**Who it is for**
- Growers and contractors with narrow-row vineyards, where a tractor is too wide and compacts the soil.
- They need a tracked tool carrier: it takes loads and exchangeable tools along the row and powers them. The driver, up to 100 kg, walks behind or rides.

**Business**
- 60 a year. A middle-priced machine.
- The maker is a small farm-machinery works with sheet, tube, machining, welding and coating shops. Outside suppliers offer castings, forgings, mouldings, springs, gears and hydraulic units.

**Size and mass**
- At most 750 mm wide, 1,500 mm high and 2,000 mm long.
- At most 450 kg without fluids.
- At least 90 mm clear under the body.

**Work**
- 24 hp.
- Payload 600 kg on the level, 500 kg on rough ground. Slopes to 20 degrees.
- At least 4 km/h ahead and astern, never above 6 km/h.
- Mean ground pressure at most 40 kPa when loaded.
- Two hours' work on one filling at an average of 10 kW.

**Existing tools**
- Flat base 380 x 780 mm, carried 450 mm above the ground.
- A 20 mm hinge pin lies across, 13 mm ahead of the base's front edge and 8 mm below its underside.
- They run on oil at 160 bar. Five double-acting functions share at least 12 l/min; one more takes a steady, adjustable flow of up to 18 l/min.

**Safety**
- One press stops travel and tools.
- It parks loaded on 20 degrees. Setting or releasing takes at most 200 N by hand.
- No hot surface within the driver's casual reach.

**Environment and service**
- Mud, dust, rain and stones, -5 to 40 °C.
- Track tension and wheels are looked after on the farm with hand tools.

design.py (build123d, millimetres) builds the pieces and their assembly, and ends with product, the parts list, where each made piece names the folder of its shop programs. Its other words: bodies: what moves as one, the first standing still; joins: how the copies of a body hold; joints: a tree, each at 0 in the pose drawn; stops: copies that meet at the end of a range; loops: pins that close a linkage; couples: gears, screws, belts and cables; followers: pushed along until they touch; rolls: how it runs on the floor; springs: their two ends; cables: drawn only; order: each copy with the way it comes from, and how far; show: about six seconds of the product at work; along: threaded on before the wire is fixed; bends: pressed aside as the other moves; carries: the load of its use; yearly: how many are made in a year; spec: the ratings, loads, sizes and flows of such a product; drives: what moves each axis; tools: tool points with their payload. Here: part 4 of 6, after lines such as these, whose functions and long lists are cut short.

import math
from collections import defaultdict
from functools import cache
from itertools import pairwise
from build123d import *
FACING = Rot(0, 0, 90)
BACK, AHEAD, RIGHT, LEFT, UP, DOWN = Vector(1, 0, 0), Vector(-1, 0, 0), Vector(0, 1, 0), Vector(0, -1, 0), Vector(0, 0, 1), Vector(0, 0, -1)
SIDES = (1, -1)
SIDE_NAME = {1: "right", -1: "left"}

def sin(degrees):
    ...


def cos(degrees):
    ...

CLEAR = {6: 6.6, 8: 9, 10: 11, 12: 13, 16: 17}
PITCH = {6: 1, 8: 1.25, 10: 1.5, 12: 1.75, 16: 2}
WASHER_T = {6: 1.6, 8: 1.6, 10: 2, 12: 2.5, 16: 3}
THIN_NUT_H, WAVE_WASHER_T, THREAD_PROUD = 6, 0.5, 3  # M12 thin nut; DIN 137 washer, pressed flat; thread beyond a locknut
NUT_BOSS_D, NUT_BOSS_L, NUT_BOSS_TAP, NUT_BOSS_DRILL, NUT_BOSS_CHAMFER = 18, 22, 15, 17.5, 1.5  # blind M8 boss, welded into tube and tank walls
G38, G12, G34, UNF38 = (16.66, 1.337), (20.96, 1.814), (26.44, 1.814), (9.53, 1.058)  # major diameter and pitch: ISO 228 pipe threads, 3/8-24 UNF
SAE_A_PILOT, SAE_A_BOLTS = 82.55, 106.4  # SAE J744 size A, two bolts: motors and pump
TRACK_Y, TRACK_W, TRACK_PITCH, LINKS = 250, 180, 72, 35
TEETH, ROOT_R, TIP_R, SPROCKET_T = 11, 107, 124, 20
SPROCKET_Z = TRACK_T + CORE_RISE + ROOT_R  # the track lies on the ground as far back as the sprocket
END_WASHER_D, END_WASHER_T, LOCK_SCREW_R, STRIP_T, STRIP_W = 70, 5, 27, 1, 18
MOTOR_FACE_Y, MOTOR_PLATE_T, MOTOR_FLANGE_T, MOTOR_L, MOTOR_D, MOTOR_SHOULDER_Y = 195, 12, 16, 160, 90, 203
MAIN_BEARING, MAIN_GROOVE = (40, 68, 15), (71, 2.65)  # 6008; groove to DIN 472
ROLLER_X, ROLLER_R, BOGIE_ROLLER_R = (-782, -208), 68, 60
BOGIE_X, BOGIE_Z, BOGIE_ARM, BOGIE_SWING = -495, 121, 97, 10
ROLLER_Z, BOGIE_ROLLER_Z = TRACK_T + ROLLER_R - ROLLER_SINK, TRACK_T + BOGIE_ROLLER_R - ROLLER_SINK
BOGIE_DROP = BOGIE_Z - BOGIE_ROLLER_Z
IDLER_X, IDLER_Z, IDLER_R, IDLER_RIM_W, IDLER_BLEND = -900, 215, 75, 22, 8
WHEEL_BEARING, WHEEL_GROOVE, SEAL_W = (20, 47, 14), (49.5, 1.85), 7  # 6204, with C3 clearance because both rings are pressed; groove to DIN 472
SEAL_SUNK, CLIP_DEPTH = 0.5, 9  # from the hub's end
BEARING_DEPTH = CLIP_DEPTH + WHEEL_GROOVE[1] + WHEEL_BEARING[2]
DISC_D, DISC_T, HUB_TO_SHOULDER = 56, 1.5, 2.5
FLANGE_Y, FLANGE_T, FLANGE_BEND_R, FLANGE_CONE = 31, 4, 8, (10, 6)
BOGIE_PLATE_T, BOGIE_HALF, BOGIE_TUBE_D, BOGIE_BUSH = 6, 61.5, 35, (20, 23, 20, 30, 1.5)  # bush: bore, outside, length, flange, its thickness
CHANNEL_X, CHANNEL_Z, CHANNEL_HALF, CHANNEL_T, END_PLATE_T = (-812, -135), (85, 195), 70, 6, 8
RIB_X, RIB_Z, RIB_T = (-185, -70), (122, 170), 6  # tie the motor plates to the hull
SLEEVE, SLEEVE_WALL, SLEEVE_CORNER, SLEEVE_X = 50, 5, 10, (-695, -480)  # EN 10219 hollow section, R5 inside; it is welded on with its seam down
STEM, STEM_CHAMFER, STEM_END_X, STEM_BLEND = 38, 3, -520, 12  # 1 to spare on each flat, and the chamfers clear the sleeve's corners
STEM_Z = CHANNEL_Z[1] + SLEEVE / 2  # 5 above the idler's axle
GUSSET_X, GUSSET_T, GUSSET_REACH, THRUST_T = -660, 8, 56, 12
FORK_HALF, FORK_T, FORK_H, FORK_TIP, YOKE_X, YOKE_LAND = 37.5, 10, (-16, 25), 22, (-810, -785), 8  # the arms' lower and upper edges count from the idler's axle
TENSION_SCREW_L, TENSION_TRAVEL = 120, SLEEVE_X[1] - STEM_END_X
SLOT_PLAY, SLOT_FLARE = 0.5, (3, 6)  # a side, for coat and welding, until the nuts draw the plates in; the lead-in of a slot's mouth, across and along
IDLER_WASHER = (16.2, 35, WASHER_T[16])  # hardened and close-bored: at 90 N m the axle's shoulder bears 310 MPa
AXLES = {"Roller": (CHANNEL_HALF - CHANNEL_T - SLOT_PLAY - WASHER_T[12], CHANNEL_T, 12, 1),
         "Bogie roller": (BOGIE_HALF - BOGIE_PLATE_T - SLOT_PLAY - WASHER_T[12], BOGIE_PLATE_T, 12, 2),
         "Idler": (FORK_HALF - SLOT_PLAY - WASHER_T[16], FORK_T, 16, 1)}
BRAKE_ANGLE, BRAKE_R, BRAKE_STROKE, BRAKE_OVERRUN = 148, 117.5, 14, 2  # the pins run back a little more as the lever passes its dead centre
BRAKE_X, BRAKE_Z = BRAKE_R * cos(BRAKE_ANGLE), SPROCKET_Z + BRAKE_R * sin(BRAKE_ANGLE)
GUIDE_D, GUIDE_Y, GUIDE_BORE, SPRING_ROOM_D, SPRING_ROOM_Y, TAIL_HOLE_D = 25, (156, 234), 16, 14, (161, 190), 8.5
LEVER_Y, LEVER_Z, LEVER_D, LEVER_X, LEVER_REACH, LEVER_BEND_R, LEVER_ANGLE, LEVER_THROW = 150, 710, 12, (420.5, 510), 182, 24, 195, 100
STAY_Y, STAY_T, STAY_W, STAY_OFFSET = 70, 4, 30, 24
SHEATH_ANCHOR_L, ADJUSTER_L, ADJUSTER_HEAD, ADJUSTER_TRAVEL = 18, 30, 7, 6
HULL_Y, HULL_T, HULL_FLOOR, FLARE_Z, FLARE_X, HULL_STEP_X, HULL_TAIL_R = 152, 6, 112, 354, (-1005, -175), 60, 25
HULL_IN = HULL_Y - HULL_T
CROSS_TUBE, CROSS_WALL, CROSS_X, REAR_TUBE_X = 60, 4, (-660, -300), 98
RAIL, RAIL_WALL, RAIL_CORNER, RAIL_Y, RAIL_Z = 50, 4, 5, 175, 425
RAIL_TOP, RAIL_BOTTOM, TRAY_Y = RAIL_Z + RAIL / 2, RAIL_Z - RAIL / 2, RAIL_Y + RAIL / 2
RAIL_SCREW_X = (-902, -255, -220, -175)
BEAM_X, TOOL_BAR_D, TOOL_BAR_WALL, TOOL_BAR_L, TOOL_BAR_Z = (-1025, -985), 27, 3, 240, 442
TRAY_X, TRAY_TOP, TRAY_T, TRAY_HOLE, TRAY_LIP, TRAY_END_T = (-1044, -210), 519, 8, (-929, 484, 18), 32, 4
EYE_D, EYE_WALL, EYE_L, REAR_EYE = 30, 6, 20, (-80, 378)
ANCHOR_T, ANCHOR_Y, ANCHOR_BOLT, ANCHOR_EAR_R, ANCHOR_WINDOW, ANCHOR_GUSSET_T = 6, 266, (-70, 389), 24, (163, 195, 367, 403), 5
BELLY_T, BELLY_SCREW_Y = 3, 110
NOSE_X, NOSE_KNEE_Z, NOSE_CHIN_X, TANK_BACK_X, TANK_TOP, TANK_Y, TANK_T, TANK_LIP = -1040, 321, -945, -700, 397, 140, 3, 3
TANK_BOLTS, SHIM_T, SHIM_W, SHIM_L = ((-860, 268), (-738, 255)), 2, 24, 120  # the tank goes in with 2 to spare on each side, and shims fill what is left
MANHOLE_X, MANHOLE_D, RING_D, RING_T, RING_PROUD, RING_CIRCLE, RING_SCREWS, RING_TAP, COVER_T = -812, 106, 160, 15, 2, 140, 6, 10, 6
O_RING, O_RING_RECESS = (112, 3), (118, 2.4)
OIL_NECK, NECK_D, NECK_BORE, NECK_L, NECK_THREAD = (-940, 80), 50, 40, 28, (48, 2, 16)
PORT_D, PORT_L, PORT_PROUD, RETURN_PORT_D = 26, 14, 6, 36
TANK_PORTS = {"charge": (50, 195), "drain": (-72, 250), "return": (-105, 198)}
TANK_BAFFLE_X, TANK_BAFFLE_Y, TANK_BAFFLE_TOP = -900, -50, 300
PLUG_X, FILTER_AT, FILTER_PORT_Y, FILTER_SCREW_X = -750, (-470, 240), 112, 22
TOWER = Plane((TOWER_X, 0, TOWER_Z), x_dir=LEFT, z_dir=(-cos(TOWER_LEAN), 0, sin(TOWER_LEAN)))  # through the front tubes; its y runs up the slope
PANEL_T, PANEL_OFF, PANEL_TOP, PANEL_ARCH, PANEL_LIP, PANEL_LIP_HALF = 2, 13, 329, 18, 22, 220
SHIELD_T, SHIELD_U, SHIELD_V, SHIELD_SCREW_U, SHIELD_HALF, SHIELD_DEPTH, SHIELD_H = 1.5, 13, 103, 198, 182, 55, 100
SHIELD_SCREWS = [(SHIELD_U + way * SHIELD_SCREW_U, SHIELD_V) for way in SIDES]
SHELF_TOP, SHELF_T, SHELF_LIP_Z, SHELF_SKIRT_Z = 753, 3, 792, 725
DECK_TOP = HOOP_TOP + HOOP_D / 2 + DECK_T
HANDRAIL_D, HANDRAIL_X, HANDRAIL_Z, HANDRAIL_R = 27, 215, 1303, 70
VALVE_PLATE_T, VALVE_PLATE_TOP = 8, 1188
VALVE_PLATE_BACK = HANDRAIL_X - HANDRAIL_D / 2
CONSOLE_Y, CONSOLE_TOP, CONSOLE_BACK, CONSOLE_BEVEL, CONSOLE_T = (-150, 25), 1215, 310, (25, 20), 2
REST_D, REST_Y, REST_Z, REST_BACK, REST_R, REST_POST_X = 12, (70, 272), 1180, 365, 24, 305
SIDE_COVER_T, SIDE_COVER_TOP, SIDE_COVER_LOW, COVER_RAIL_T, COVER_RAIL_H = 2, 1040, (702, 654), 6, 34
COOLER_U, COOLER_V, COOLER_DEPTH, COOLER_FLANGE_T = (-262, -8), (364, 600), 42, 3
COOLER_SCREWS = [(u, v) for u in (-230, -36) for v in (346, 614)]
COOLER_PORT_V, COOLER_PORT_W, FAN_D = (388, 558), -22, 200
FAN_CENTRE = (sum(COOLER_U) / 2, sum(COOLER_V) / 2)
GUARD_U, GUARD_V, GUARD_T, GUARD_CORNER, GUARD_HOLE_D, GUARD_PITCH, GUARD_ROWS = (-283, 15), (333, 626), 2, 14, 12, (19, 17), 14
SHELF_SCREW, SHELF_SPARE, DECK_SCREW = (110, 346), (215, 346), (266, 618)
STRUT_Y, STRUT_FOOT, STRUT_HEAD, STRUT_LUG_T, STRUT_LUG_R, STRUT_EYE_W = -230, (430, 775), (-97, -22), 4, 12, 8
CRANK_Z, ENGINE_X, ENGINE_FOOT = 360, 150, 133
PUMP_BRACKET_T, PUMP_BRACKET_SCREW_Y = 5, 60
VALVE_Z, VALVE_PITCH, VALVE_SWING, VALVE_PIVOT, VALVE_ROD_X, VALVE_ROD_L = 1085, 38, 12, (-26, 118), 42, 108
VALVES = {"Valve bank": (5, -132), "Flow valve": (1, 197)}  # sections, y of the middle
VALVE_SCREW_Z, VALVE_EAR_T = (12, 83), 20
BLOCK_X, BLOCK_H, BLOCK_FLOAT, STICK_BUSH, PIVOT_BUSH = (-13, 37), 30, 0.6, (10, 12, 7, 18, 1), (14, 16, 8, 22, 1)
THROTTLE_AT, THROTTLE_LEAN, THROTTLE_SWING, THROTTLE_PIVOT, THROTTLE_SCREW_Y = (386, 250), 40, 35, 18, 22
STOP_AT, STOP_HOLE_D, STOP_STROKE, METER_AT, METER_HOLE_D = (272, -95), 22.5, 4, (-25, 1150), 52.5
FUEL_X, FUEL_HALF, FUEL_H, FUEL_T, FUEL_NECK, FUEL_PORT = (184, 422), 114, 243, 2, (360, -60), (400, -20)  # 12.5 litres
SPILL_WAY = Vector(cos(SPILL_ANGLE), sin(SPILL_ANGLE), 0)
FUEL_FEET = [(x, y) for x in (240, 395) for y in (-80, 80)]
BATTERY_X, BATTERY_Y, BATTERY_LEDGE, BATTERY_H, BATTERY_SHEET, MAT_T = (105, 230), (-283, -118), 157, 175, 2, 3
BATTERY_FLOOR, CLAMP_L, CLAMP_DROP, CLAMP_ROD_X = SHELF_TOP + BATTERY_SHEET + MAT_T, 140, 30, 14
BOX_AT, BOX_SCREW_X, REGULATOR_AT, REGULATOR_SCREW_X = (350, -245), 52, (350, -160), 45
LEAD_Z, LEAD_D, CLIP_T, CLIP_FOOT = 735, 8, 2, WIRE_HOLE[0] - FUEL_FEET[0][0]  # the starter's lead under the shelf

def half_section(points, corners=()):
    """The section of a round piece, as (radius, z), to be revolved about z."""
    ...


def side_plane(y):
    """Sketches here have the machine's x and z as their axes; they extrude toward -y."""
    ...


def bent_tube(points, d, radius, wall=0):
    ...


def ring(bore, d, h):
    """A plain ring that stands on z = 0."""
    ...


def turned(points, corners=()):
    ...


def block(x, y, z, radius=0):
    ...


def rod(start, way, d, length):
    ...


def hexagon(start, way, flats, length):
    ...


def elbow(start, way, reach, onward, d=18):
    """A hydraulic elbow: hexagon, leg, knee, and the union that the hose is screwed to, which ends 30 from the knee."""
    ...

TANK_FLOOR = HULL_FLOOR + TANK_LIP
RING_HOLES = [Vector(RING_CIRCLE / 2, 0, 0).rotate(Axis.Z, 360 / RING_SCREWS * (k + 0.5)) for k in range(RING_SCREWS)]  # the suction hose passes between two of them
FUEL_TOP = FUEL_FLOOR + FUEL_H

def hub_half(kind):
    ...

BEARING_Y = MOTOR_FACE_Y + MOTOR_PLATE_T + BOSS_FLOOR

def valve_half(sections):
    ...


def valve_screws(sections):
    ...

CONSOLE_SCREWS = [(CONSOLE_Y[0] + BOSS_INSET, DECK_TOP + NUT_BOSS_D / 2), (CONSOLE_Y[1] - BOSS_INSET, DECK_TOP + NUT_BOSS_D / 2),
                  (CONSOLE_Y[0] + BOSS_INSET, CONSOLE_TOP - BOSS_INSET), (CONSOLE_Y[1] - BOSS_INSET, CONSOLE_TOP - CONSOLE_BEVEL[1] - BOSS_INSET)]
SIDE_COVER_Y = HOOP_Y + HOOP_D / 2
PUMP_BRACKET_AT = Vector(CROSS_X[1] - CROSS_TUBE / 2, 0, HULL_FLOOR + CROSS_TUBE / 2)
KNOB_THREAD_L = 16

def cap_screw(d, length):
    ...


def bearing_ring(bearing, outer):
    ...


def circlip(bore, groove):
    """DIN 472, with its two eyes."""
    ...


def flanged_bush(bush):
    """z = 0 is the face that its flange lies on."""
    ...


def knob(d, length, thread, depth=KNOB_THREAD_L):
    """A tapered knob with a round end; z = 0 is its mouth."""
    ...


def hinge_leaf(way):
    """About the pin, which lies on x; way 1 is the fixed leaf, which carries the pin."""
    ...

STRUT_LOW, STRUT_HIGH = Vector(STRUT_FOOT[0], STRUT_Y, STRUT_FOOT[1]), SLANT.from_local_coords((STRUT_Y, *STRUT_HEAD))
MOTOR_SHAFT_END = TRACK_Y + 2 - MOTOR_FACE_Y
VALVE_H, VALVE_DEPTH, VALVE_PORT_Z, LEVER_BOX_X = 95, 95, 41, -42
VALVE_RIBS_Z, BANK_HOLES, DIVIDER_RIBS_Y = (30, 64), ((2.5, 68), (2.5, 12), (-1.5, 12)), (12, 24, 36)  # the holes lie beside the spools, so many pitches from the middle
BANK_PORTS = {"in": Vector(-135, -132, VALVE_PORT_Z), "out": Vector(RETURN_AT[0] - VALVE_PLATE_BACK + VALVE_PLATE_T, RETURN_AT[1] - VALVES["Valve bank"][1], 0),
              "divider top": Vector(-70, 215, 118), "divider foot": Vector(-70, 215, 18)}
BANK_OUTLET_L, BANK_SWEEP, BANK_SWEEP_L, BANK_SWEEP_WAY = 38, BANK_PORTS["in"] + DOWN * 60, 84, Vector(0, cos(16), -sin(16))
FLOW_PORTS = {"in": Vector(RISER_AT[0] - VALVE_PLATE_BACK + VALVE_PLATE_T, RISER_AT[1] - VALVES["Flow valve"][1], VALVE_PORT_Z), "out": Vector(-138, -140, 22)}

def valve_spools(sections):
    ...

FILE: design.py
def valve_body(sections):
    """About the middle of its lower rear edge. The work ports keep their socket plugs until a tool is connected."""
    half, (pivot_x, pivot_z) = valve_half(sections), VALVE_PIVOT
    mouth = (5 + (pivot_x - LEVER_BOX_X) * sin(VALVE_SWING)) / cos(VALVE_SWING)
    with BuildPart() as valve:
        add(block((-VALVE_DEPTH, 0), (-half, half), (0, VALVE_H), 5))
        add([block((-VALVE_EAR_T, 0), (-half - 18, half + 18), (z - 10, z + 10)) for z in VALVE_SCREW_Z])
        add(block((-VALVE_DEPTH - 10, -VALVE_DEPTH + 6), (4 - half, half - 4), (VALVE_PORT_Z - 17, VALVE_PORT_Z + 17), 4))
        add(block((-VALVE_DEPTH - 4, -VALVE_DEPTH + 6), (6 - half, half - 6), (3, 21), 3))
        add([rod((-40, s * (half - 10), z), AHEAD, 24, VALVE_DEPTH - 46) for s in SIDES for z in VALVE_RIBS_Z])  # the cast galleries stand out of its ends
        for y in valve_spools(sections):
            add([block((LEVER_BOX_X, -2), (y - 17, y + 17), (VALVE_H - 5, pivot_z + 19), 3), rod((-VALVE_DEPTH, y, VALVE_PORT_Z), AHEAD, 28, 24),
                 hexagon((-VALVE_DEPTH, y, 76), AHEAD, 24, 9), hexagon((-VALVE_DEPTH, y, 12), AHEAD, 13, 8)])
            add([rod((pivot_x, y - 10.1, pivot_z), RIGHT, 16.2, 20.2), block((LEVER_BOX_X, pivot_x), (y - 5.2, y + 5.2), (pivot_z - mouth, pivot_z + mouth)),
                 hexagon((-VALVE_DEPTH - 24, y, VALVE_PORT_Z), BACK, 10, 7), hexagon((-VALVE_DEPTH - 9, y, 76), BACK, 8, 5)], mode=Mode.SUBTRACT)
        add([rod((0, y, z), AHEAD, CLEAR[8], VALVE_EAR_T) for y, z in valve_screws(sections)], mode=Mode.SUBTRACT)
    return valve.part


def make_valve_bank():
    half, (inlet, outlet, top, foot), knee = valve_half(5), BANK_PORTS.values(), BANK_SWEEP
    with BuildPart() as valve:
        add(valve_body(5))
        add([*elbow((-80, 1 - half, inlet.Z), LEFT, -inlet.Y - half + 1, AHEAD, 16), *elbow((-107, inlet.Y, inlet.Z), AHEAD, -107 - inlet.X, DOWN, 15)])
        add([rod((-70, half - 2, 48), RIGHT, 26, 40), block((-92, -30), (half + 34, top.Y - 18), (4, 132), 8)])  # priority flow divider
        add([block((-96, -88), (half + 34 + y - 3, half + 34 + y + 3), (16, 120), 2) for y in DIVIDER_RIBS_Y])
        add([rod((-VALVE_DEPTH - 4, k * VALVE_PITCH, z), BACK, CLEAR[8], 24) for k, z in BANK_HOLES], mode=Mode.SUBTRACT)
        add([hexagon(p, LEFT, 20, 20) for p in (top, foot)])
        add([hexagon((-60, 12 - half, VALVE_H - 1), UP, 19, 30), rod((-60, 12 - half, VALVE_H), UP, 10, 52)])  # relief valve
        add([hexagon(outlet + UP * 2, DOWN, 20, 10), rod(outlet, DOWN, 15, BANK_OUTLET_L), hexagon(outlet + DOWN * BANK_OUTLET_L, UP, 22, 14)])  # long adapter, whose union lies under the deck
        add([bent_tube([inlet + DOWN * 29, knee, knee + BANK_SWEEP_WAY * 40], 13, 20), rod(knee + BANK_SWEEP_WAY * BANK_SWEEP_L, -BANK_SWEEP_WAY, 20, 48)])  # swept end of the inlet hose
    return valve.part


def make_flow_valve():
    half, inlet, outlet = valve_half(1), FLOW_PORTS["in"], FLOW_PORTS["out"]
    with BuildPart() as valve:
        add(valve_body(1))
        add([rod((-VALVE_DEPTH - 20, 0, VALVE_PORT_Z), AHEAD, 22, 18), hexagon((-VALVE_DEPTH - 34, 0, VALVE_PORT_Z), AHEAD, 28, 20)])  # flow regulator
        add(rod((-VALVE_DEPTH - 54, 0, VALVE_PORT_Z), BACK, 14, 10), mode=Mode.SUBTRACT)
        add(elbow((inlet.X, half - 1, inlet.Z), RIGHT, inlet.Y - half + 1, DOWN, 15))
        add([*elbow((1 - VALVE_DEPTH, -26, outlet.Z), AHEAD, 1 - VALVE_DEPTH - outlet.X, LEFT, 15), rod((outlet.X, -50, outlet.Z), LEFT, 12, 60), rod(outlet, RIGHT, 21, 40)])
        add([hexagon((-65, -24, VALVE_H - 1), UP, 19, 26), rod((-65, -24, VALVE_H), UP, 11, 46)])  # relief valve
    return valve.part


def make_valve_lever():
    """About its pivot."""
    with BuildPart() as lever:
        add([rod((0, -10, 0), RIGHT, 16, 20), rod((0, 0, 0), AHEAD, 10, VALVE_ROD_X), hexagon((7 - VALVE_ROD_X, 0, 0), AHEAD, 15, 15), rod((-VALVE_ROD_X, 0, 0), UP, 8, VALVE_ROD_L)])
        add(rod((-8 - VALVE_ROD_X, 0, 0), BACK, 7, 3), mode=Mode.SUBTRACT)
    return lever.part


def make_lever_boot():
    return turned([(5, 0), (14, 0), (14, 4), (11, 6), (12, 9), (9, 14), (5, 14)])


def make_throttle_case():
    with BuildPart() as case:
        add([block((-16, 16), (-12, 12), (0, 34)), block((-10, 10), (-THROTTLE_SCREW_Y - 8, THROTTLE_SCREW_Y + 8), (0, 3))])
        with BuildSketch(side_plane(2.1)):  # the gate ends the lever's swing
            with Locations((0, THROTTLE_PIVOT)):
                Circle(10.1)
                for lean in (THROTTLE_LEAN - THROTTLE_SWING * k / 4 for k in range(5)):
                    Rectangle(10, 40, rotation=-lean, align=(Align.CENTER, Align.MIN))
        extrude(amount=4.2, mode=Mode.SUBTRACT)
        with GridLocations(0, 2 * THROTTLE_SCREW_Y, 1, 2):
            Hole(CLEAR[6] / 2, 4)
    return case.part


def make_throttle_lever():
    with BuildPart() as lever:
        add([rod((0, -2, 0), RIGHT, 20, 4), block((-5, 5), (-2, 2), (0, 72)), block((-11, 11), (-16, 16), (68, 92), 9)])
    return lever.part


FAN_W = -COOLER_DEPTH - 22


def make_cooler():
    """In the tower's front plane: core, mounting flanges, fan ring and fan motor."""
    u, v = FAN_CENTRE
    with BuildPart() as cooler:
        add([block(COOLER_U, COOLER_V, (-COOLER_DEPTH, COOLER_FLANGE_T)), block((COOLER_U[0] + 8, COOLER_U[1] - 6), (GUARD_V[0] + 2, GUARD_V[1] - 2), (0, COOLER_FLANGE_T))])
        with BuildSketch():
            with Locations(FAN_CENTRE), GridLocations(0, GUARD_PITCH[1], 1, 13):
                Rectangle(FAN_D - 10, 9)
        extrude(amount=COOLER_DEPTH, both=True, mode=Mode.SUBTRACT)
        add(Pos(u, v, FAN_W - 22) * ring(FAN_D + 4, FAN_D + 12, 44))
        add([*[Pos(u, v) * Rot(0, 0, a) * block((-FAN_D / 2 - 4, FAN_D / 2 + 4), (-4, 4), (FAN_W - 22, FAN_W - 16)) for a in (0, 45, 90, 135)], rod((u, v, FAN_W - 12), DOWN, 80, 20)])
        add([Pos(u, v, FAN_W - 22) * ring(d, d + 6, 4) for d in range(94, FAN_D, 22)])  # finger guard
        add(hexagon((COOLER_U[1] - 18, COOLER_V[0] + 18, -COOLER_DEPTH), DOWN, 22, 20))  # temperature switch
        add([rod((u, v, FAN_W - 12), DOWN, 8.1, 15.1), *[rod((COOLER_U[1], port, COOLER_PORT_W), AHEAD, G12[0], 16) for port in COOLER_PORT_V]], mode=Mode.SUBTRACT)
        with Locations(*COOLER_SCREWS):
            Hole(CLEAR[8] / 2, 2 * COOLER_FLANGE_T)
    return cooler.part


def make_fan():
    with BuildPart() as fan:
        add([rod((0, 0, -11), UP, 76, 24), rod((0, 0, 0), DOWN, 8, 27)])
        add([Rot(0, 0, 360 / 7 * k) * Rot(28, 0, 0) * block((30, FAN_D / 2 - 3), (-20, 20), (-1, 1)) for k in range(7)])
    return fan.part


def adapter(thread, flats):
    """z = 0 is the port's face."""
    return [rod((0, 0, 0), DOWN, thread[0], 12), hexagon((0, 0, 0), UP, flats, 9)]


COOLER_ELBOW_L, COOLER_TEE_L, ADAPTER_L = 106, (42, 74), 30


def make_cooler_elbow():
    """Its hose leaves along +x."""
    with BuildPart() as fitting:
        add([*adapter(G12, 26), hexagon((0, 0, 22), UP, 24, 18), bent_tube([(0, 0, 0), (0, 0, COOLER_ELBOW_L), (40, 0, COOLER_ELBOW_L)], 16, 28), rod((34, 0, COOLER_ELBOW_L), BACK, 24, 36)])
    return fitting.part


def make_cooler_tee():
    """Its two hoses leave along +x."""
    with BuildPart() as fitting:
        add([*adapter(G12, 26), rod((0, 0, 0), UP, 22, COOLER_TEE_L[1] + 12), *[rod((0, 0, z), BACK, 15, 16) for z in COOLER_TEE_L], *[hexagon((14, 0, z), BACK, 22, 16) for z in COOLER_TEE_L]])
    return fitting.part


def make_hose_adapter():
    with BuildPart() as fitting:
        add([*adapter(G38, 22), rod((0, 0, 0), UP, 15, 18), hexagon((0, 0, 16), UP, 22, ADAPTER_L - 16)])
        Hole(9 / 2)
    return fitting.part


def make_return_adapter():
    """Its bore widens into the tank, where 36 l/min enter at 2 m/s."""
    with BuildPart() as fitting:
        add([*adapter(G34, 32), rod((0, 0, 0), UP, 19, 18), hexagon((0, 0, 16), UP, 27, ADAPTER_L - 16)])
        revolve(half_section([(0, -12), (10, -12), (6.5, 12), (6.5, ADAPTER_L), (0, ADAPTER_L)]), Axis.Z, mode=Mode.SUBTRACT)
    return fitting.part


def make_drain_plug():
    with BuildPart() as plug:
        add([rod((0, 0, 0), DOWN, G38[0], 10), rod((0, 0, 0), UP, 23, 2), hexagon((0, 0, 0), UP, 19, 7)])
    return plug.part


def make_fuel_tap():
    with BuildPart() as tap:
        add([*adapter(G38, 19), rod((0, 0, 0), UP, 16, 36), rod((0, 0, 26), BACK, 8, 26), block((-3, 3), (-14, 14), (35, 42))])
    return tap.part


SUCTION_H, SUCTION_TAIL, DROP_PIPE_L, STRAINER_L = 19, 62, 112, 140


def make_suction_elbow():
    """A low elbow with a hose tail and the hose's clamp; it stands 10 under the top of the rails."""
    with BuildPart() as fitting:
        add([rod((0, 0, 0), DOWN, G34[0], COVER_T + 16), rod((0, 0, 0), UP, 35, 2), block((-15, 15), (-15, 15), (2, SUCTION_H + 15), 3)])
        add([rod((0, 0, SUCTION_H), BACK, 22, 24), rod((22, 0, SUCTION_H), BACK, 28, SUCTION_TAIL - 22), rod((34, 0, SUCTION_H), BACK, 31, 12), block((34, 46), (14, 23), (SUCTION_H - 9, SUCTION_H + 9))])
    return fitting.part


def make_suction_strainer():
    """Its drop pipe keeps all of the mesh 60 and more under the oil's level."""
    return turned([(G34[0] / 2, 0), (17, 0), (17, -DROP_PIPE_L), (32, -DROP_PIPE_L), (32, -DROP_PIPE_L - STRAINER_L), (0, -DROP_PIPE_L - STRAINER_L), (0, -20), (G34[0] / 2, -20)], [(4, 4)])


FILTER_HEAD = 56


def make_filter_head():
    """z = 0 lies on the hull's side."""
    with BuildPart() as head:
        add([block((-38, 38), (-30, 30), (0, FILTER_HEAD)), rod((0, 0, FILTER_HEAD), UP, G34[0], 14), *[hexagon((way * 38, 0, HULL_IN - FILTER_PORT_Y), BACK * way, 24, 18) for way in SIDES]])
        with GridLocations(2 * FILTER_SCREW_X, 0, 2, 1):
            Hole(8 / 2, 14)
    return head.part


def make_spin_on_filter():
    return turned([(G34[0] / 2, 0), (47, 0), (47, 140), (0, 140), (0, 18), (G34[0] / 2, 18)], [(2, 12)])


def filler_cap(height, probe):
    """z = 0 is the neck's mouth; the probe is a dipstick or the gauge's float rod."""
    d, _, length = NECK_THREAD
    with BuildPart() as cap:
        revolve(half_section([(d / 2, 2 - length), (29, 2 - length), (29, height), (0, height), (0, -probe), (2, -probe), (2, 0), (d / 2, 0)], [(2, 4)]), Axis.Z)
        with PolarLocations(31, 12):
            Cylinder(4, 2 * height + 2 * length, mode=Mode.SUBTRACT)
    return cap.part


# ---------------------------------------------------------------- electrics

BATTERY_POSTS = [(BATTERY_X[0] + 30, y, BATTERY_FLOOR + BATTERY_H + 12) for y in (BATTERY_Y[0] + 22, BATTERY_Y[1] - 22)]


def make_battery():
    with BuildPart() as battery:
        add([block(BATTERY_X, BATTERY_Y, (BATTERY_FLOOR, BATTERY_FLOOR + BATTERY_LEDGE), 2.5),
             block((BATTERY_X[0] + 14, BATTERY_X[1] - 14), (BATTERY_Y[0] + 3, BATTERY_Y[1] - 3), (BATTERY_FLOOR + BATTERY_LEDGE - 5, BATTERY_FLOOR + BATTERY_H), 3)])
        add([rod(post, DOWN, 14, 13) for post in BATTERY_POSTS])
    return battery.part


TERMINAL_T = 6


def make_battery_terminal():
    """A clamp in its insulating cover; z = 0 is the top of the post."""
    return turned([(7, -10), (13, -10), (13, TERMINAL_T), (0, TERMINAL_T), (0, 0), (7, 0)], [(2, 4)])


def footed_box(length, width, height, screw_x):
    with BuildPart() as box:
        add([block((-length / 2, length / 2), (-width / 2, width / 2), (0, height), 3), block((-screw_x - 8, screw_x + 8), (-10, 10), (0, 3))])
        with GridLocations(2 * screw_x, 0, 2, 1):
            Hole(CLEAR[6] / 2, 4)
    return box.part


BOX_H, REGULATOR_H = 62, 22
BOX_SOCKETS = [(x, y) for x in (-28, -9, 9, 28) for y in (-14, 14)]


def make_junction_box():
    with BuildPart() as box:
        add([footed_box(84, 62, BOX_H, BOX_SCREW_X), *[part for x, y in BOX_SOCKETS for part in socket(x, y, BOX_H, 1)]])
    return box.part


def make_regulator():
    with BuildPart() as box:
        add([footed_box(70, 56, REGULATOR_H, REGULATOR_SCREW_X), *[block((x - 1, x + 1), (-24, 24), (REGULATOR_H, REGULATOR_H + 10)) for x in range(-16, 32, 8)], block((-31, -21), (-16, 16), (REGULATOR_H, REGULATOR_H + 12))])
    return box.part


STOP_COLLAR_H, STOP_BODY_L, METER_BODY_L, SOCKET_H = 12, 46, 45, 10


def socket(x, y, z, way):
    """A loom's socket with the rib that keys its plug; it stands on z, and opens up (way 1) or down (-1)."""
    heights = (z, z + way * SOCKET_H)
    return [block((x - 6, x + 6), (y - 5, y + 5), heights), block((x - 1, x + 1), (y + 5, y + 6.5), heights)]


def make_stop_switch():
    """z = 0 is the panel's face."""
    with BuildPart() as switch:
        revolve(half_section([(0, -STOP_BODY_L), (9, -STOP_BODY_L), (9, -18), (11, -18), (11, 0), (15, 0), (15, STOP_COLLAR_H), (6.1, STOP_COLLAR_H), (6.1, 4), (8.1, 4), (8.1, -4 - STOP_STROKE), (0, -4 - STOP_STROKE)]), Axis.Z)
        add(socket(0, 0, -STOP_BODY_L, -1))
    return switch.part


def make_stop_button():
    head = STOP_COLLAR_H + STOP_STROKE
    return turned([(0, -4), (8, -4), (8, 4), (6, 4), (6, head), (20, head), (20, head + 13), (0, head + 13)], [(6, 6)])


def make_hour_meter():
    with BuildPart() as meter:
        revolve(half_section([(0, -METER_BODY_L), (26, -METER_BODY_L), (26, 0), (30, 0), (30, 6), (25, 6), (25, 4), (0, 4)], [(4, 2)]), Axis.Z)
        add(socket(0, 0, -METER_BODY_L, -1))
    return meter.part


def make_switch_ring():
    return ring(22, 29, 6)


def make_meter_ring():
    return ring(52, 62, 8)


# ---------------------------------------------------------------- sizes of the families above

def make_wheel_bearing_outer():
    return bearing_ring(WHEEL_BEARING, outer=True)


def make_wheel_bearing_inner():
    return bearing_ring(WHEEL_BEARING, outer=False)


def make_sprocket_bearing_outer():
    return bearing_ring(MAIN_BEARING, outer=True)


def make_sprocket_bearing_inner():
    return bearing_ring(MAIN_BEARING, outer=False)


def make_wheel_circlip():
    return circlip(WHEEL_BEARING[1], WHEEL_GROOVE)


def make_sprocket_circlip():
    return circlip(MAIN_BEARING[1], MAIN_GROOVE)


def make_idler_washer():
    return ring(*IDLER_WASHER)


def make_bogie_bush():
    return flanged_bush(BOGIE_BUSH)


def make_joystick_bush():
    return flanged_bush(STICK_BUSH)


def make_pivot_bush():
    return flanged_bush(PIVOT_BUSH)


def make_lever_knob():
    return knob(27, 50, 8)


def make_brake_knob():
    return knob(27, 38, LEVER_D)


def make_oil_cap():
    return filler_cap(14, 100)


def make_fuel_cap():
    return filler_cap(70, 200)


def make_engine_screw():
    return cap_screw(UNF38[0], 25.4)


def make_hinge_fixed_leaf():
    return hinge_leaf(1)


def make_hinge_moving_leaf():
    return hinge_leaf(-1)


make_plus_terminal = make_minus_terminal = make_battery_terminal
make_valve_bank_lever = make_flow_valve_lever = make_valve_lever
make_valve_bank_boot = make_flow_valve_boot = make_lever_boot


# ---------------------------------------------------------------- where every copy goes, what holds it, and in which order

PLACES, BODIES = defaultdict(list), {"frame": []}
JOINS, JOINTS, STOPS, COUPLES, FOLLOWERS, SPRINGS, LOOPS, DRIVES, BENDS, ORDER = ([] for _ in range(10))
ORIGIN = Vector(0, 0, 0)


def spot(point):
    """A point or direction of the machine's frame, in the product's."""
    return [round(v, 4) for v in (FACING * Pos(Vector(point))).position]


def at(point=ORIGIN, z=UP, x=None):
    if x is None:
        x = RIGHT if abs(z.X) > 0.9 else BACK
    return FACING * Plane(Vector(point), x_dir=x, z_dir=z).location


def on(plane, u=0, v=0, w=0):
    return FACING * plane.location * Pos(u, v, w)


def fit(name, place, body=None):
    """Adds a copy and gives its name."""
    PLACES[name].append(place)
    copy = f"{name}-{len(PLACES[name])}"
    if body:
        BODIES.setdefault(body, []).append(copy)
    return copy


def listed(copies):
    return [copies] if isinstance(copies, str) else list(copies)


def join(how, copies, hosts):
    JOINS.extend([copy, host, how] for copy in listed(copies) for host in listed(hosts))


def put(copies, way=None, travel=0, *then):
    """A step of the assembly, told from the copies' place outward."""
    if then:
        return [{"put": listed(copies), "path": [spot(move) for move in (way * travel, *then)]}]
    return [{"put": listed(copies), **({"from": spot(way), "travel": travel} if travel else {})}]


def welded(copies, hosts, way, travel, *then):
    """MIG welds."""
    join("weld", copies, hosts)
    return put(copies, way, travel, *then)


def group(name, steps, way, travel, *then):
    return [{"group": name, "steps": steps}, *put("@" + name, way, travel, *then)]


def joint(name, kind, parent, point, axis, **more):
    JOINTS.append({"name": name, "type": kind, "on": parent, "moves": name, "at": spot(point), "axis": spot(axis), **more})


def stop(name, ends, *between):
    STOPS.extend({"joint": name, "at": end, "between": list(between)} for end in ends)


def screwed(name, points, out, washer=False, grip=None, body=None, then=(), nut_then=()):
    """Screws whose heads lie on the points; with a grip, each takes a locknut so far behind its point."""
    # a screw in a tapped hole is set in medium threadlocker, or has a wave washer where it runs hot
    d, length = (int(n) for n in name.split(" M")[1].split("x"))
    points, steps = [Vector(p) for p in points], []
    if washer:
        steps += put([fit(f"Washer M{d}", at(p, out), body) for p in points], out, 5, *then)
    steps += put([fit(name, at(p + out * (WASHER_T[d] * washer), out), body) for p in points], out, length + 1, *then)
    if grip:
        steps += put([fit(f"Locknut M{d}", at(p - out * grip, -out), body) for p in points], -out, length - grip + 1, *nut_then)
    return steps


def clamped(d, centre, half, body, washers=1):
    """Washers and a locknut on each end of an axle that lies across."""
    steps = []
    for s in SIDES:
        for k in range(washers):
            steps += put(fit(f"Washer M{d}", at(centre + RIGHT * s * (half + k * WASHER_T[d]), RIGHT * s), body), RIGHT * s, 28)
        steps += put(fit(f"Locknut M{d}", at(centre + RIGHT * s * (half + washers * WASHER_T[d]), RIGHT * s), body), RIGHT * s, 25)
    return steps


def sheath_ends(points, out, grip, *then):
    """A bulkhead fitting and its nut, where the sheath of a control cable is anchored."""
    steps = put([fit("Sheath anchor", at(p, out)) for p in points], out, SHEATH_ANCHOR_L + 1)
    return steps + put([fit("Nut M12", at(Vector(p) - out * grip, -out)) for p in points], -out, SHEATH_ANCHOR_L - grip + 1, *then)


def cable_end(name, point, out, grip):
    """The end of a push-pull cable and its nut; the guide tube points against out."""
    return fit(name, at(point, out)), fit("Nut M12", at(Vector(point) - out * grip, -out))


def bossed(points, out, host):
    return welded([fit("Threaded boss", at(p, out)) for p in points], host, out, NUT_BOSS_L + 1)


def weld_track_frame(side, tubes):
    y, out, top = side * TRACK_Y, RIGHT * side, CHANNEL_Z[1]
    channel = fit("Track frame", at((0, y, 0)))
    end = fit("Frame end", at((CHANNEL_X[1], y, 0), BACK))
    plate = fit(f"{SIDE_NAME[side].capitalize()} motor plate", at((0, side * (MOTOR_FACE_Y + MOTOR_PLATE_T / 2), SPROCKET_Z), LEFT))
    boss = fit("Bearing boss", at((0, side * (MOTOR_FACE_Y + MOTOR_PLATE_T), SPROCKET_Z), out))
    guide = fit("Brake guide", at((BRAKE_X, 0, BRAKE_Z), out))
    sleeve = fit("Fork sleeve", at((SLEEVE_X[0], y, STEM_Z), BACK))
    gusset = fit("Sleeve gusset", at((GUSSET_X, y, top), BACK * side, out))
    thrust = fit("Thrust plate", at((SLEEVE_X[1], y, top), BACK))
    join("weld", channel, tubes)
    steps = put(channel) + welded(sleeve, channel, UP, 45) + welded(gusset, [channel, sleeve], UP, 45) + welded(thrust, [channel, sleeve], UP, 45) + welded(end, channel, BACK, 20)
    steps += welded(fit("Slide plate", at((0, y, top))), channel, UP, 10)
    steps += group(f"{SIDE_NAME[side]} motor mount", put(plate) + welded(boss, plate, out, 20) + welded(guide, plate, out, 60), BACK, 20)
    join("weld", plate, end)
    return group(f"{SIDE_NAME[side]} track frame", steps, out, 60)

def weld_frame():
    tube_z = HULL_FLOOR + CROSS_TUBE / 2
    tubes = [fit(name, at((x, 0, tube_z))) for name, x in zip(("Front cross tube", "Middle cross tube"), CROSS_X)]
    steps = put(tubes) + bossed([PUMP_BRACKET_AT + RIGHT * s * PUMP_BRACKET_SCREW_Y for s in SIDES], AHEAD, tubes[1]) + weld_track_frame(1, tubes) + weld_track_frame(-1, tubes)
    hull = {s: fit(f"{SIDE_NAME[s].capitalize()} hull side", at()) for s in SIDES}
    steps += welded(hull.values(), tubes, UP, 150)
    tubes.append(fit("Rear cross tube", at((REAR_TUBE_X, 0, tube_z))))
    steps += welded(tubes[-1], hull.values(), DOWN, 70)
    for tube, x in zip(tubes, (*CROSS_X, REAR_TUBE_X)):
        steps += bossed([(x, s * BELLY_SCREW_Y, HULL_FLOOR) for s in SIDES], DOWN, tube)
    for number, s in enumerate(SIDES, 1):
        gusset = fit("Frame gusset", at((GUSSET_X, 0, 0), BACK * s, RIGHT * s))
        steps += welded(gusset, [hull[s], tubes[0], f"Track frame-{number}", f"Fork sleeve-{number}"], UP, 80, RIGHT * s * 180)
        steps += welded([fit("Motor rib", at((0, 0, z), UP * s)) for z in RIB_Z], [hull[s], f"Track frame-{number}", f"{SIDE_NAME[s].capitalize()} motor plate-1"], BACK, 660)
    steps += welded(fit("Engine cradle", at((ENGINE_X, 0, CRANK_Z - ENGINE_FOOT))), hull.values(), UP, 30)
    beam, beam_x = fit("Front beam", at((sum(BEAM_X) / 2, 0, RAIL_Z))), sum(BEAM_X) / 2
    rails, hoops, sides = {}, {}, []
    for s in SIDES:
        out, name = RIGHT * s, SIDE_NAME[s].capitalize()
        gusset = fit("Anchor gusset", at((0, 0, FLARE_Z - ANCHOR_GUSSET_T / 2), UP * s))
        steps += welded(gusset, hull[s], out, 20) + welded(fit(f"{name} tool anchor", at()), [hull[s], gusset], out, 130)
        steps += welded(fit("Tool eye", at((REAR_EYE[0], s * HULL_Y, REAR_EYE[1]), out)), hull[s], UP, 60)
        steps += welded(fit("Brake cable stay", at((BRAKE_X, 0, BRAKE_Z), UP * s)), hull[s], UP, 250)
        rails[s] = fit("Rail", at((0, s * RAIL_Y, RAIL_Z)) * Rot(90 - 90 * s, 0, 0))
        steps += welded(rails[s], hull[s], UP, 20) + bossed([(x, s * TRAY_Y, RAIL_Z) for x in RAIL_SCREW_X], out, rails[s])
    steps += welded(beam, rails.values(), AHEAD, 50)
    for s in SIDES:
        steps += welded(fit("Beam cap", at((beam_x, s * (TRAY_Y - TANK_T), RAIL_Z), RIGHT * s)), beam, RIGHT * s, 10)
        steps += welded(fit("Tool eye", at((BEAM_X[0], s * RAIL_Y, RAIL_BOTTOM - EYE_D / 2), BACK)), beam, AHEAD, 30)
        sides.append(fit("Tray side", at((0, s * (TRAY_Y - TRAY_T / 2), 0), LEFT)))
        steps += welded(sides[-1], rails[s], UP, 20)
    steps += welded(fit("Tool bar", at((BEAM_X[0] - TOOL_BAR_D / 2, -TOOL_BAR_L / 2, TOOL_BAR_Z), RIGHT)), beam, AHEAD, 20)
    steps += welded(fit("Tray end", at((TRAY_X[1], 0, RAIL_TOP))), sides, UP, 80)

    for s in SIDES:
        hoops[s] = fit(f"{SIDE_NAME[s].capitalize()} hoop", at())
        steps += welded(hoops[s], [rails[s], hull[s], f"{SIDE_NAME[s].capitalize()} tool anchor-1"], RIGHT * s, 280)
    join("weld", hoops[1], hoops[-1])
    for s in SIDES:
        rail_place = at((0, s * (SIDE_COVER_Y - COVER_RAIL_T / 2), 0), LEFT)
        steps += welded([fit("Upper cover rail", rail_place), fit("Lower cover rail", rail_place)], hoops[s], RIGHT * s, 20)
    steps += welded(fit("Front panel", on(TOWER, w=PANEL_OFF)), hoops.values(), TOWER.y_dir, 700)
    shelf, deck, plate, console, rest = fit("Shelf", at()), fit("Deck", at()), fit("Valve plate", at((VALVE_PLATE_BACK, 0, 0), BACK)), fit("Console", at()), fit("Hand rest", at((0, 0, REST_Z)))
    steps += welded(shelf, hoops.values(), BACK, 460)
    steps += welded([fit("Battery tray", at((sum(BATTERY_X) / 2, sum(BATTERY_Y) / 2, SHELF_TOP))), fit("Shelf lug", at(STRUT_LOW + RIGHT * (STRUT_EYE_W + STRUT_LUG_T) / 2, LEFT))], shelf, UP, 30)
    steps += welded(deck, hoops.values(), UP, 50)
    handrail = fit("Handrail", at((HANDRAIL_X, 0, DECK_TOP)))
    steps += welded(handrail, deck, UP, 20) + welded(plate, [deck, handrail], AHEAD, 20) + welded(console, [deck, plate], BACK, 20)
    steps += bossed([(CONSOLE_BACK, y, z) for y, z in CONSOLE_SCREWS], BACK, console)
    posts = [fit("Rest post", at((REST_POST_X, y, DECK_TOP))) for y in REST_Y]
    return steps + welded(posts, deck, UP, 20) + welded(rest, [plate, *posts], UP, 20)


def fit_oil_tank():
    nose, lid, cheeks = fit("Tank nose", at()), fit("Tank lid", at()), {s: fit("Tank side", at((0, s * (TANK_Y - TANK_T / 2), 0), LEFT)) for s in SIDES}
    charge, drain, back = (Vector(TANK_BACK_X + PORT_PROUD, y, z) for y, z in TANK_PORTS.values())
    seat, plug, baffle = Vector(MANHOLE_X, 0, TANK_TOP + RING_PROUD), Vector(PLUG_X, 0, TANK_FLOOR - PORT_PROUD), fit("Tank baffle", at((0, TANK_BAFFLE_Y, 0), LEFT))
    steps = put(lid) + welded([fit("Tank ring", at(seat + DOWN * RING_T)), fit("Filler neck", at((*OIL_NECK, TANK_TOP)))], lid, UP, 20)
    steps += welded([fit("Tank port", at(charge, BACK)), fit("Tank port", at(drain, BACK)), fit("Return port", at(back, BACK))], lid, BACK, 20)
    steps += welded(nose, lid, AHEAD, 30) + welded(fit("Tank port", at(plug, DOWN)), nose, DOWN, 20) + welded(baffle, [nose, lid], UP, 1, AHEAD * 12, LEFT * 100)
    for s in SIDES:
        steps += welded(cheeks[s], [nose, lid], RIGHT * s, 20) + bossed([(x, s * (HULL_IN - SHIM_T), z) for x, z in TANK_BOLTS], RIGHT * s, cheeks[s])
    steps = group("oil tank", steps, DOWN, 330)
    for s in SIDES:
        steps += screwed("Bolt M8x20", [(x, s * HULL_Y, z) for x, z in TANK_BOLTS], RIGHT * s, washer=True)
        steps += put([fit("Tank shim", at((x, s * (HULL_IN - SHIM_T / 2), z), LEFT)) for x, z in TANK_BOLTS], UP, 280)
    steps += put(fit("O-ring", at(seat + DOWN * O_RING_RECESS[1] / 2)), UP, 10)
    flange = put(fit("Tank flange", at(seat))) + put(fit("Suction elbow", at(seat + UP * COVER_T)), UP, 30) + put(fit("Suction strainer", at(seat)), DOWN, 30)
    steps += group("tank flange", flange, UP, DROP_PIPE_L + STRAINER_L + 10) + screwed("Bolt M6x16", [seat + p + UP * COVER_T for p in RING_HOLES], UP, washer=True)
    steps += put([fit("Hose adapter", at(charge, BACK)), fit("Hose adapter", at(drain, BACK)), fit("Return adapter", at(back, BACK))], BACK, 15)
    steps += put(fit("Drain plug", at(plug, DOWN)), DOWN, 15) + put(fit("Oil cap", at((*OIL_NECK, TANK_TOP + NECK_L))), UP, 120)
    head = Vector(FILTER_AT[0], HULL_IN, FILTER_AT[1])
    steps += put(fit("Filter head", at(head, LEFT)), LEFT, 20) + screwed("Bolt M8x20", [(head.X + way * FILTER_SCREW_X, HULL_Y, head.Z) for way in SIDES], RIGHT, washer=True)
    return steps + put(fit("Spin on filter", at(head + LEFT * FILTER_HEAD, LEFT)), LEFT, 20)


def build_wheel(name, kind, centre, carrier, side):
    """Hub, bearings, circlips, seals, discs and axle, with washers and nuts ready for the slot."""
    shoulder, plate, d, washers = AXLES[kind]
    end = hub_half(kind)

    def place(s, reach):
        return at(centre + RIGHT * s * reach, RIGHT * s)

    hub, axle = fit("Idler" if kind == "Idler" else f"{kind} hub", place(1, 0), name), fit(f"{kind} axle", place(1, 0), carrier)
    flanges = {} if kind == "Idler" else {s: fit(f"{kind} flange", place(s, FLANGE_Y), name) for s in SIDES}
    steps = put(hub)
    for s, flange in flanges.items():
        steps += welded(flange, hub, RIGHT * s, 40)
    for s in SIDES:
        outer, inner = fit("Wheel bearing outer", place(s, end - BEARING_DEPTH), name), fit("Wheel bearing inner", place(s, end - BEARING_DEPTH), carrier)
        clip = fit("Wheel circlip", place(s, end - CLIP_DEPTH - WHEEL_GROOVE[1]), name)
        join("press", outer, hub), join("press", inner, axle), join("snap", clip, hub)
        steps += put(axle, LEFT, 160) * (s < 0) + put([outer, inner], RIGHT * s, 70) + put(clip, RIGHT * s, 55)
    for s in SIDES:
        seal = fit("Lip seal", place(s, end - SEAL_SUNK - SEAL_W), name)
        join("press", seal, hub)
        steps += put(seal, RIGHT * s, 50) + put(fit("Cover disc", place(s, shoulder - DISC_T), carrier), RIGHT * s, 45) + put(fit(f"Washer M{d}", place(s, shoulder), carrier), RIGHT * s, 40)
    joint(name, "hinge", carrier or "frame", centre, RIGHT)
    rim, number = flanges.get(1, hub), SIDES.index(side) + 1
    COUPLES.append({"follows": name, "drive": f"{SIDE_NAME[side]} sprocket", "between": [rim, f"Sprocket-{number}"], "belt": f"Track-{number}"})
    return group(name, steps + clamped(d, centre, shoulder + WASHER_T[d] + SLOT_PLAY + plate, carrier, washers), AHEAD if kind == "Idler" else DOWN, 130)


def fit_bogie(side):
    name, pivot = f"{SIDE_NAME[side]} bogie", Vector(BOGIE_X, side * TRACK_Y, BOGIE_Z)
    tube = fit("Bogie tube", at(pivot, RIGHT), name)
    steps = put(tube)
    for s in SIDES:
        steps += welded(fit("Bogie plate", at(pivot + RIGHT * s * (BOGIE_HALF - BOGIE_PLATE_T / 2), LEFT), name), tube, RIGHT * s, 20)
    for s in SIDES:
        bush = fit("Bogie bush", at(pivot + RIGHT * s * BOGIE_HALF, RIGHT * s), name)
        join("press", bush, tube)
        steps += put(bush, RIGHT * s, 25)
    steps += put(fit("Bogie pin", at(pivot, RIGHT)), RIGHT, 160) + clamped(12, pivot, CHANNEL_HALF, None)
    joint(name, "hinge", "frame", pivot, RIGHT, range=[-BOGIE_SWING, BOGIE_SWING], holds_by="load")
    for way, where in ((-1, "front"), (1, "rear")):
        steps += build_wheel(f"{name} {where} roller", "Bogie roller", pivot + Vector(way * BOGIE_ARM, 0, -BOGIE_DROP), name, side)
        stop(name, [-way * BOGIE_SWING], f"Washer M12-{len(PLACES['Washer M12'])}", f"Track frame-{SIDES.index(side) + 1}")
    return group(name, steps, DOWN, 90)


def fit_tensioner(side):
    name, screw, y, number = f"{SIDE_NAME[side]} fork", f"{SIDE_NAME[side]} tension screw", side * TRACK_Y, SIDES.index(side) + 1
    stem = fit("Fork stem", at((0, y, STEM_Z)), name)
    steps = put(stem)
    for s in SIDES:
        steps += welded(fit("Fork arm", at((IDLER_X, y + s * (FORK_HALF + FORK_T / 2), IDLER_Z), LEFT), name), stem, RIGHT * s, 20)
    # As a track stretches, the screw has 55 more to drive the fork forward; the range ends where a new track is taut
    joint(name, "slide", "frame", (sum(SLEEVE_X) / 2, y, STEM_Z), BACK, range=[0, TENSION_TRAVEL])
    steps = group(name, steps + build_wheel(f"{SIDE_NAME[side]} idler", "Idler", Vector(IDLER_X, y, IDLER_Z), name, side), AHEAD, 300)
    face = SLEEVE_X[1] + THRUST_T
    bolt, lock = fit(f"Bolt M12x{TENSION_SCREW_L}", at((STEM_END_X + TENSION_SCREW_L, y, STEM_Z), BACK), screw), fit("Nut M12", at((face, y, STEM_Z), BACK), screw)
    turns = int(360 * (TENSION_TRAVEL + THRUST_T + 1) / PITCH[12])
    joint(screw, "screw", "frame", (face, y, STEM_Z), BACK, pitch=PITCH[12], range=[0, turns], comes_out=True)
    stop(name, [TENSION_TRAVEL], stem, f"Thrust plate-{number}")
    FOLLOWERS.append({"joint": name, "between": [stem, bolt], "toward": 1})  # the track's tension keeps the stem on the screw's tip
    return steps + group(screw, put(bolt) + put(lock, AHEAD, 70), BACK, 55)


def fit_track_drive(side):
    """Two lists of steps: brake, bearing and sprocket; then the motor, which waits until both sprockets are pressed in."""
    name, pin_name, out, number = f"{SIDE_NAME[side]} sprocket", f"{SIDE_NAME[side]} brake pin", RIGHT * side, SIDES.index(side) + 1
    gap = Vector(cos(BRAKE_ANGLE), 0, sin(BRAKE_ANGLE))

    def axis(y, z=SPROCKET_Z, x=0):
        return Vector(x, side * y, z)

    def turning(piece, y):
        return fit(piece, at(axis(y), out, gap), name)

    pin_at = axis(SPRING_ROOM_Y[1] + BRAKE_STROKE, BRAKE_Z, BRAKE_X)
    spring, pin = fit("Brake spring", at(axis(SPRING_ROOM_Y[0], BRAKE_Z, BRAKE_X), out)), fit("Brake pin", at(pin_at, out), pin_name)
    pull = fit("Brake pull rod", at(axis(GUIDE_Y[0], BRAKE_Z, BRAKE_X), out), pin_name)
    adjuster = put(fit("Cable adjuster", at(axis(STAY_Y - THIN_NUT_H - ADJUSTER_TRAVEL, BRAKE_Z, BRAKE_X), -out))) + put(fit("Thin nut M12", at(axis(STAY_Y, BRAKE_Z, BRAKE_X), -out)), out, ADJUSTER_L)
    steps = put(spring, out, 80) + put(pin, out, 115) + group(f"{SIDE_NAME[side]} brake adjuster", adjuster, -out, ADJUSTER_L - ADJUSTER_TRAVEL)
    steps += put(fit("Thin nut M12", at(axis(STAY_Y + STAY_T, BRAKE_Z, BRAKE_X), out)), out, 15) + put(pull, -out, 15)
    joint(pin_name, "slide", "frame", pin_at, -out, range=[0, BRAKE_STROKE + BRAKE_OVERRUN])
    stop(pin_name, [0], pull, f"Brake guide-{number}"), stop(pin_name, [BRAKE_STROKE + BRAKE_OVERRUN], pin, f"Brake guide-{number}")
    SPRINGS.append({"copy": spring, "from": ["frame", spot(axis(SPRING_ROOM_Y[0], BRAKE_Z, BRAKE_X))], "to": [pin_name, spot(pin_at)]})
    COUPLES.append({"follows": pin_name, "drive": "brake lever", "ratio": BRAKE_STROKE / LEVER_THROW, "cable": True})

    outer, inner, clip = fit("Sprocket bearing outer", at(axis(BEARING_Y), out)), turning("Sprocket bearing inner", BEARING_Y), fit("Sprocket circlip", at(axis(BEARING_Y + MAIN_BEARING[2]), out))
    case, motor_shaft = fit("Motor case", at(axis(MOTOR_FACE_Y), out, AHEAD)), turning("Motor shaft", MOTOR_FACE_Y)
    disc, hub = turning("Sprocket", TRACK_Y), turning("Sprocket hub", TRACK_Y)
    join("press", outer, f"Bearing boss-{number}"), join("snap", clip, f"Bearing boss-{number}"), join("press", inner, hub)
    # The hub is pressed in against a sleeve that bears on the inner ring through the boss's throat, so the balls carry none of the force.
    # A stop in the sleeve, set from the motor that goes there, leaves the hub's end where the shaft's shoulder will meet it.
    steps += put([outer, inner], out, 30) + put(clip, out, 15) + group(name, put(disc) + welded(hub, disc, -out, 30), out, 70)
    motor = put([case, motor_shaft], -out, MOTOR_SHAFT_END + 3, DOWN * 150)
    for way in (UP, DOWN):  # the sprocket covers the plate's outer face, so these are driven from inside the hull, to 80 N m
        motor += screwed("Cap screw M12x30", [axis(MOTOR_FACE_Y - MOTOR_FLANGE_T) + way * SAE_A_BOLTS / 2], -out, then=[way * 8, -out * 45, way * 100, BACK * 60, way * 200])
    face = TRACK_Y + SPROCKET_T / 2
    motor += put(turning("End washer", face), out, 10) + put(turning("Locking strip", face + END_WASHER_T), out, 10)
    head = axis(face + END_WASHER_T + STRIP_T)
    motor += screwed("Bolt M8x30", [head], out, body=name) + screwed("Bolt M6x16", [head + gap * LOCK_SCREW_R], out, body=name)
    joint(name, "hinge", "frame", axis(TRACK_Y), LEFT, after={"brake lever": LEVER_THROW})
    # 250 cm3 at 85 % efficiency: 160 bar for good, 200 bar at the relief valve; 28 l/min gives 112 rpm, or 5.3 km/h.
    # 1,000 kg up 20 degrees asks 260 N m, and 320 while it gains 1 m/s each second. The closed circuit brakes when the stick is let go; the pin, set by hand at a standstill, parks.
    DRIVES.append({"joint": name, "by": [case, motor_shaft], "rated": 540, "peak": 675, "speed": 672, "brake": True})
    return steps, motor


def fit_track_drives():
    (right_sprocket, right_motor), (left_sprocket, left_motor) = map(fit_track_drive, SIDES)
    return right_sprocket + left_sprocket + right_motor + left_motor


def fit_running_gear(side):
    steps = []
    for x, where in zip(ROLLER_X, ("front", "rear")):
        steps += build_wheel(f"{SIDE_NAME[side]} {where} roller", "Roller", Vector(x, side * TRACK_Y, ROLLER_Z), None, side)
    return steps + fit_bogie(side) + fit_tensioner(side) + [{"put": [fit("Track", at((0, side * TRACK_Y, 0)))], "in_place": "wound"}]


def fit_fuel_tank():
    floor, top = fit("Fuel tank floor", at()), fit("Fuel tank top", at())
    steps = put(floor) + bossed([(x, y, SHELF_TOP) for x, y in FUEL_FEET], DOWN, floor) + welded(fit("Tank port", at((*FUEL_PORT, SHELF_TOP), DOWN)), floor, DOWN, 20)
    steps += welded(top, floor, UP, 20) + welded(fit("Filler neck", at((*FUEL_NECK, FUEL_TOP))), top, UP, 20)
    for s in SIDES:
        steps += welded(fit("Fuel tank end", at((0, s * (FUEL_HALF - FUEL_T / 2), 0), LEFT)), [floor, top], RIGHT * s, 20)
    steps = group("fuel tank", steps, BACK, 320) + put([fit("Lead clip", at((x + CLIP_FOOT, y, LEAD_Z))) for x, y in FUEL_FEET[:2]], DOWN, 100)
    for feet, clip in ((FUEL_FEET[:2], CLIP_T), (FUEL_FEET[2:], 0)):
        steps += screwed("Bolt M8x16", [(x, y, SHELF_TOP - SHELF_T - clip) for x, y in feet], DOWN, washer=True, then=[DOWN * 100])
    bowl = fit("Spill bowl", at((*FUEL_NECK, FUEL_TOP), UP, SPILL_WAY))
    join("snap", bowl, "Deck-1")
    return steps + put(bowl, UP, 75) + put(fit("Fuel tap", at((*FUEL_PORT, SHELF_TOP), DOWN, LEFT)), DOWN, 100) + put(fit("Fuel cap", at((*FUEL_NECK, FUEL_TOP + NECK_L))), UP, 230)


def fit_cooler():
    front, down = TOWER.z_dir, -TOWER.y_dir
    case, fan = fit("Cooler", on(TOWER)), fit("Fan", on(TOWER, *FAN_CENTRE, FAN_W), "fan")
    ports = [TOWER.from_local_coords((COOLER_U[1], v, COOLER_PORT_W)) for v in COOLER_PORT_V]
    steps = put([case, fan], front, 110) + put([fit("Cooler tee", at(ports[0], LEFT, -down)), fit("Cooler elbow", at(ports[1], LEFT, down))], LEFT, 15)
    steps += put(fit("Cooler guard", on(TOWER, w=COOLER_FLANGE_T)), front, 10)
    for row, then in ((COOLER_SCREWS[::2], [BACK * 450]), (COOLER_SCREWS[1::2], [BACK * 110, DOWN * 120, BACK * 320])):
        steps += screwed("Bolt M8x20", [TOWER.from_local_coords((*p, COOLER_FLANGE_T + GUARD_T)) for p in row], front, washer=True, grip=COOLER_FLANGE_T + GUARD_T + SHELF_T, nut_then=then)
    for p, way in ((SHELF_SCREW, UP), (DECK_SCREW, DOWN)):
        steps += screwed("Bolt M8x16", [TOWER.from_local_coords(p)], front, washer=True, grip=SHELF_T, nut_then=[way * 70, AHEAD * 100])
    joint("fan", "hinge", "frame", TOWER.from_local_coords((*FAN_CENTRE, FAN_W)), front)
    DRIVES.append({"joint": "fan", "by": [case, fan], "rated": 0.2, "peak": 0.5, "speed": 18000})
    guard = put(fit("Manifold guard", on(TOWER, SHIELD_U, SHIELD_V, PANEL_OFF)), BACK, 500)
    return steps + guard + screwed("Button screw M6x16", [TOWER.from_local_coords((*p, PANEL_OFF + PANEL_T)) for p in SHIELD_SCREWS], front, washer=True, grip=PANEL_T + SHIELD_T)


def valve_origin(valve):
    return Vector(VALVE_PLATE_BACK - VALVE_PLATE_T, VALVES[valve][1], VALVE_Z)


def fit_valve(valve):
    sections, origin = VALVES[valve][0], valve_origin(valve)
    unit, knobs = [fit(valve, at(origin))], []
    for k, y in enumerate(valve_spools(sections), 1):
        name, pivot = f"{valve.lower()} lever" + f" {k}" * (sections > 1), origin + Vector(VALVE_PIVOT[0], y, VALVE_PIVOT[1])
        lever, boot = fit(f"{valve} lever", at(pivot), name), fit(f"{valve} boot", at(pivot + AHEAD * 20.5, AHEAD), name)
        knobs.append(fit("Lever knob", at(pivot + Vector(-VALVE_ROD_X, 0, VALVE_ROD_L - KNOB_THREAD_L)), name))
        unit += [lever, boot]
        join("press", boot, lever)
        joint(name, "hinge", "frame", pivot, RIGHT, range=[-VALVE_SWING, VALVE_SWING], holds_by=[lever, unit[0]])  # the spool's own spring centres it
        stop(name, (-VALVE_SWING, VALVE_SWING), lever, unit[0])
    steps = put(unit, UP, 50, AHEAD * 130)
    for y, z in valve_screws(sections):
        under_divider = sections > 1 and y > 0
        steps += screwed("Cap screw M8x30", [origin + Vector(-VALVE_EAR_T, y, z)], AHEAD, then=[AHEAD * 200] if under_divider else [AHEAD * (9 if sections > 1 else 15), UP * 200])
    return steps + put(knobs, UP, 20)
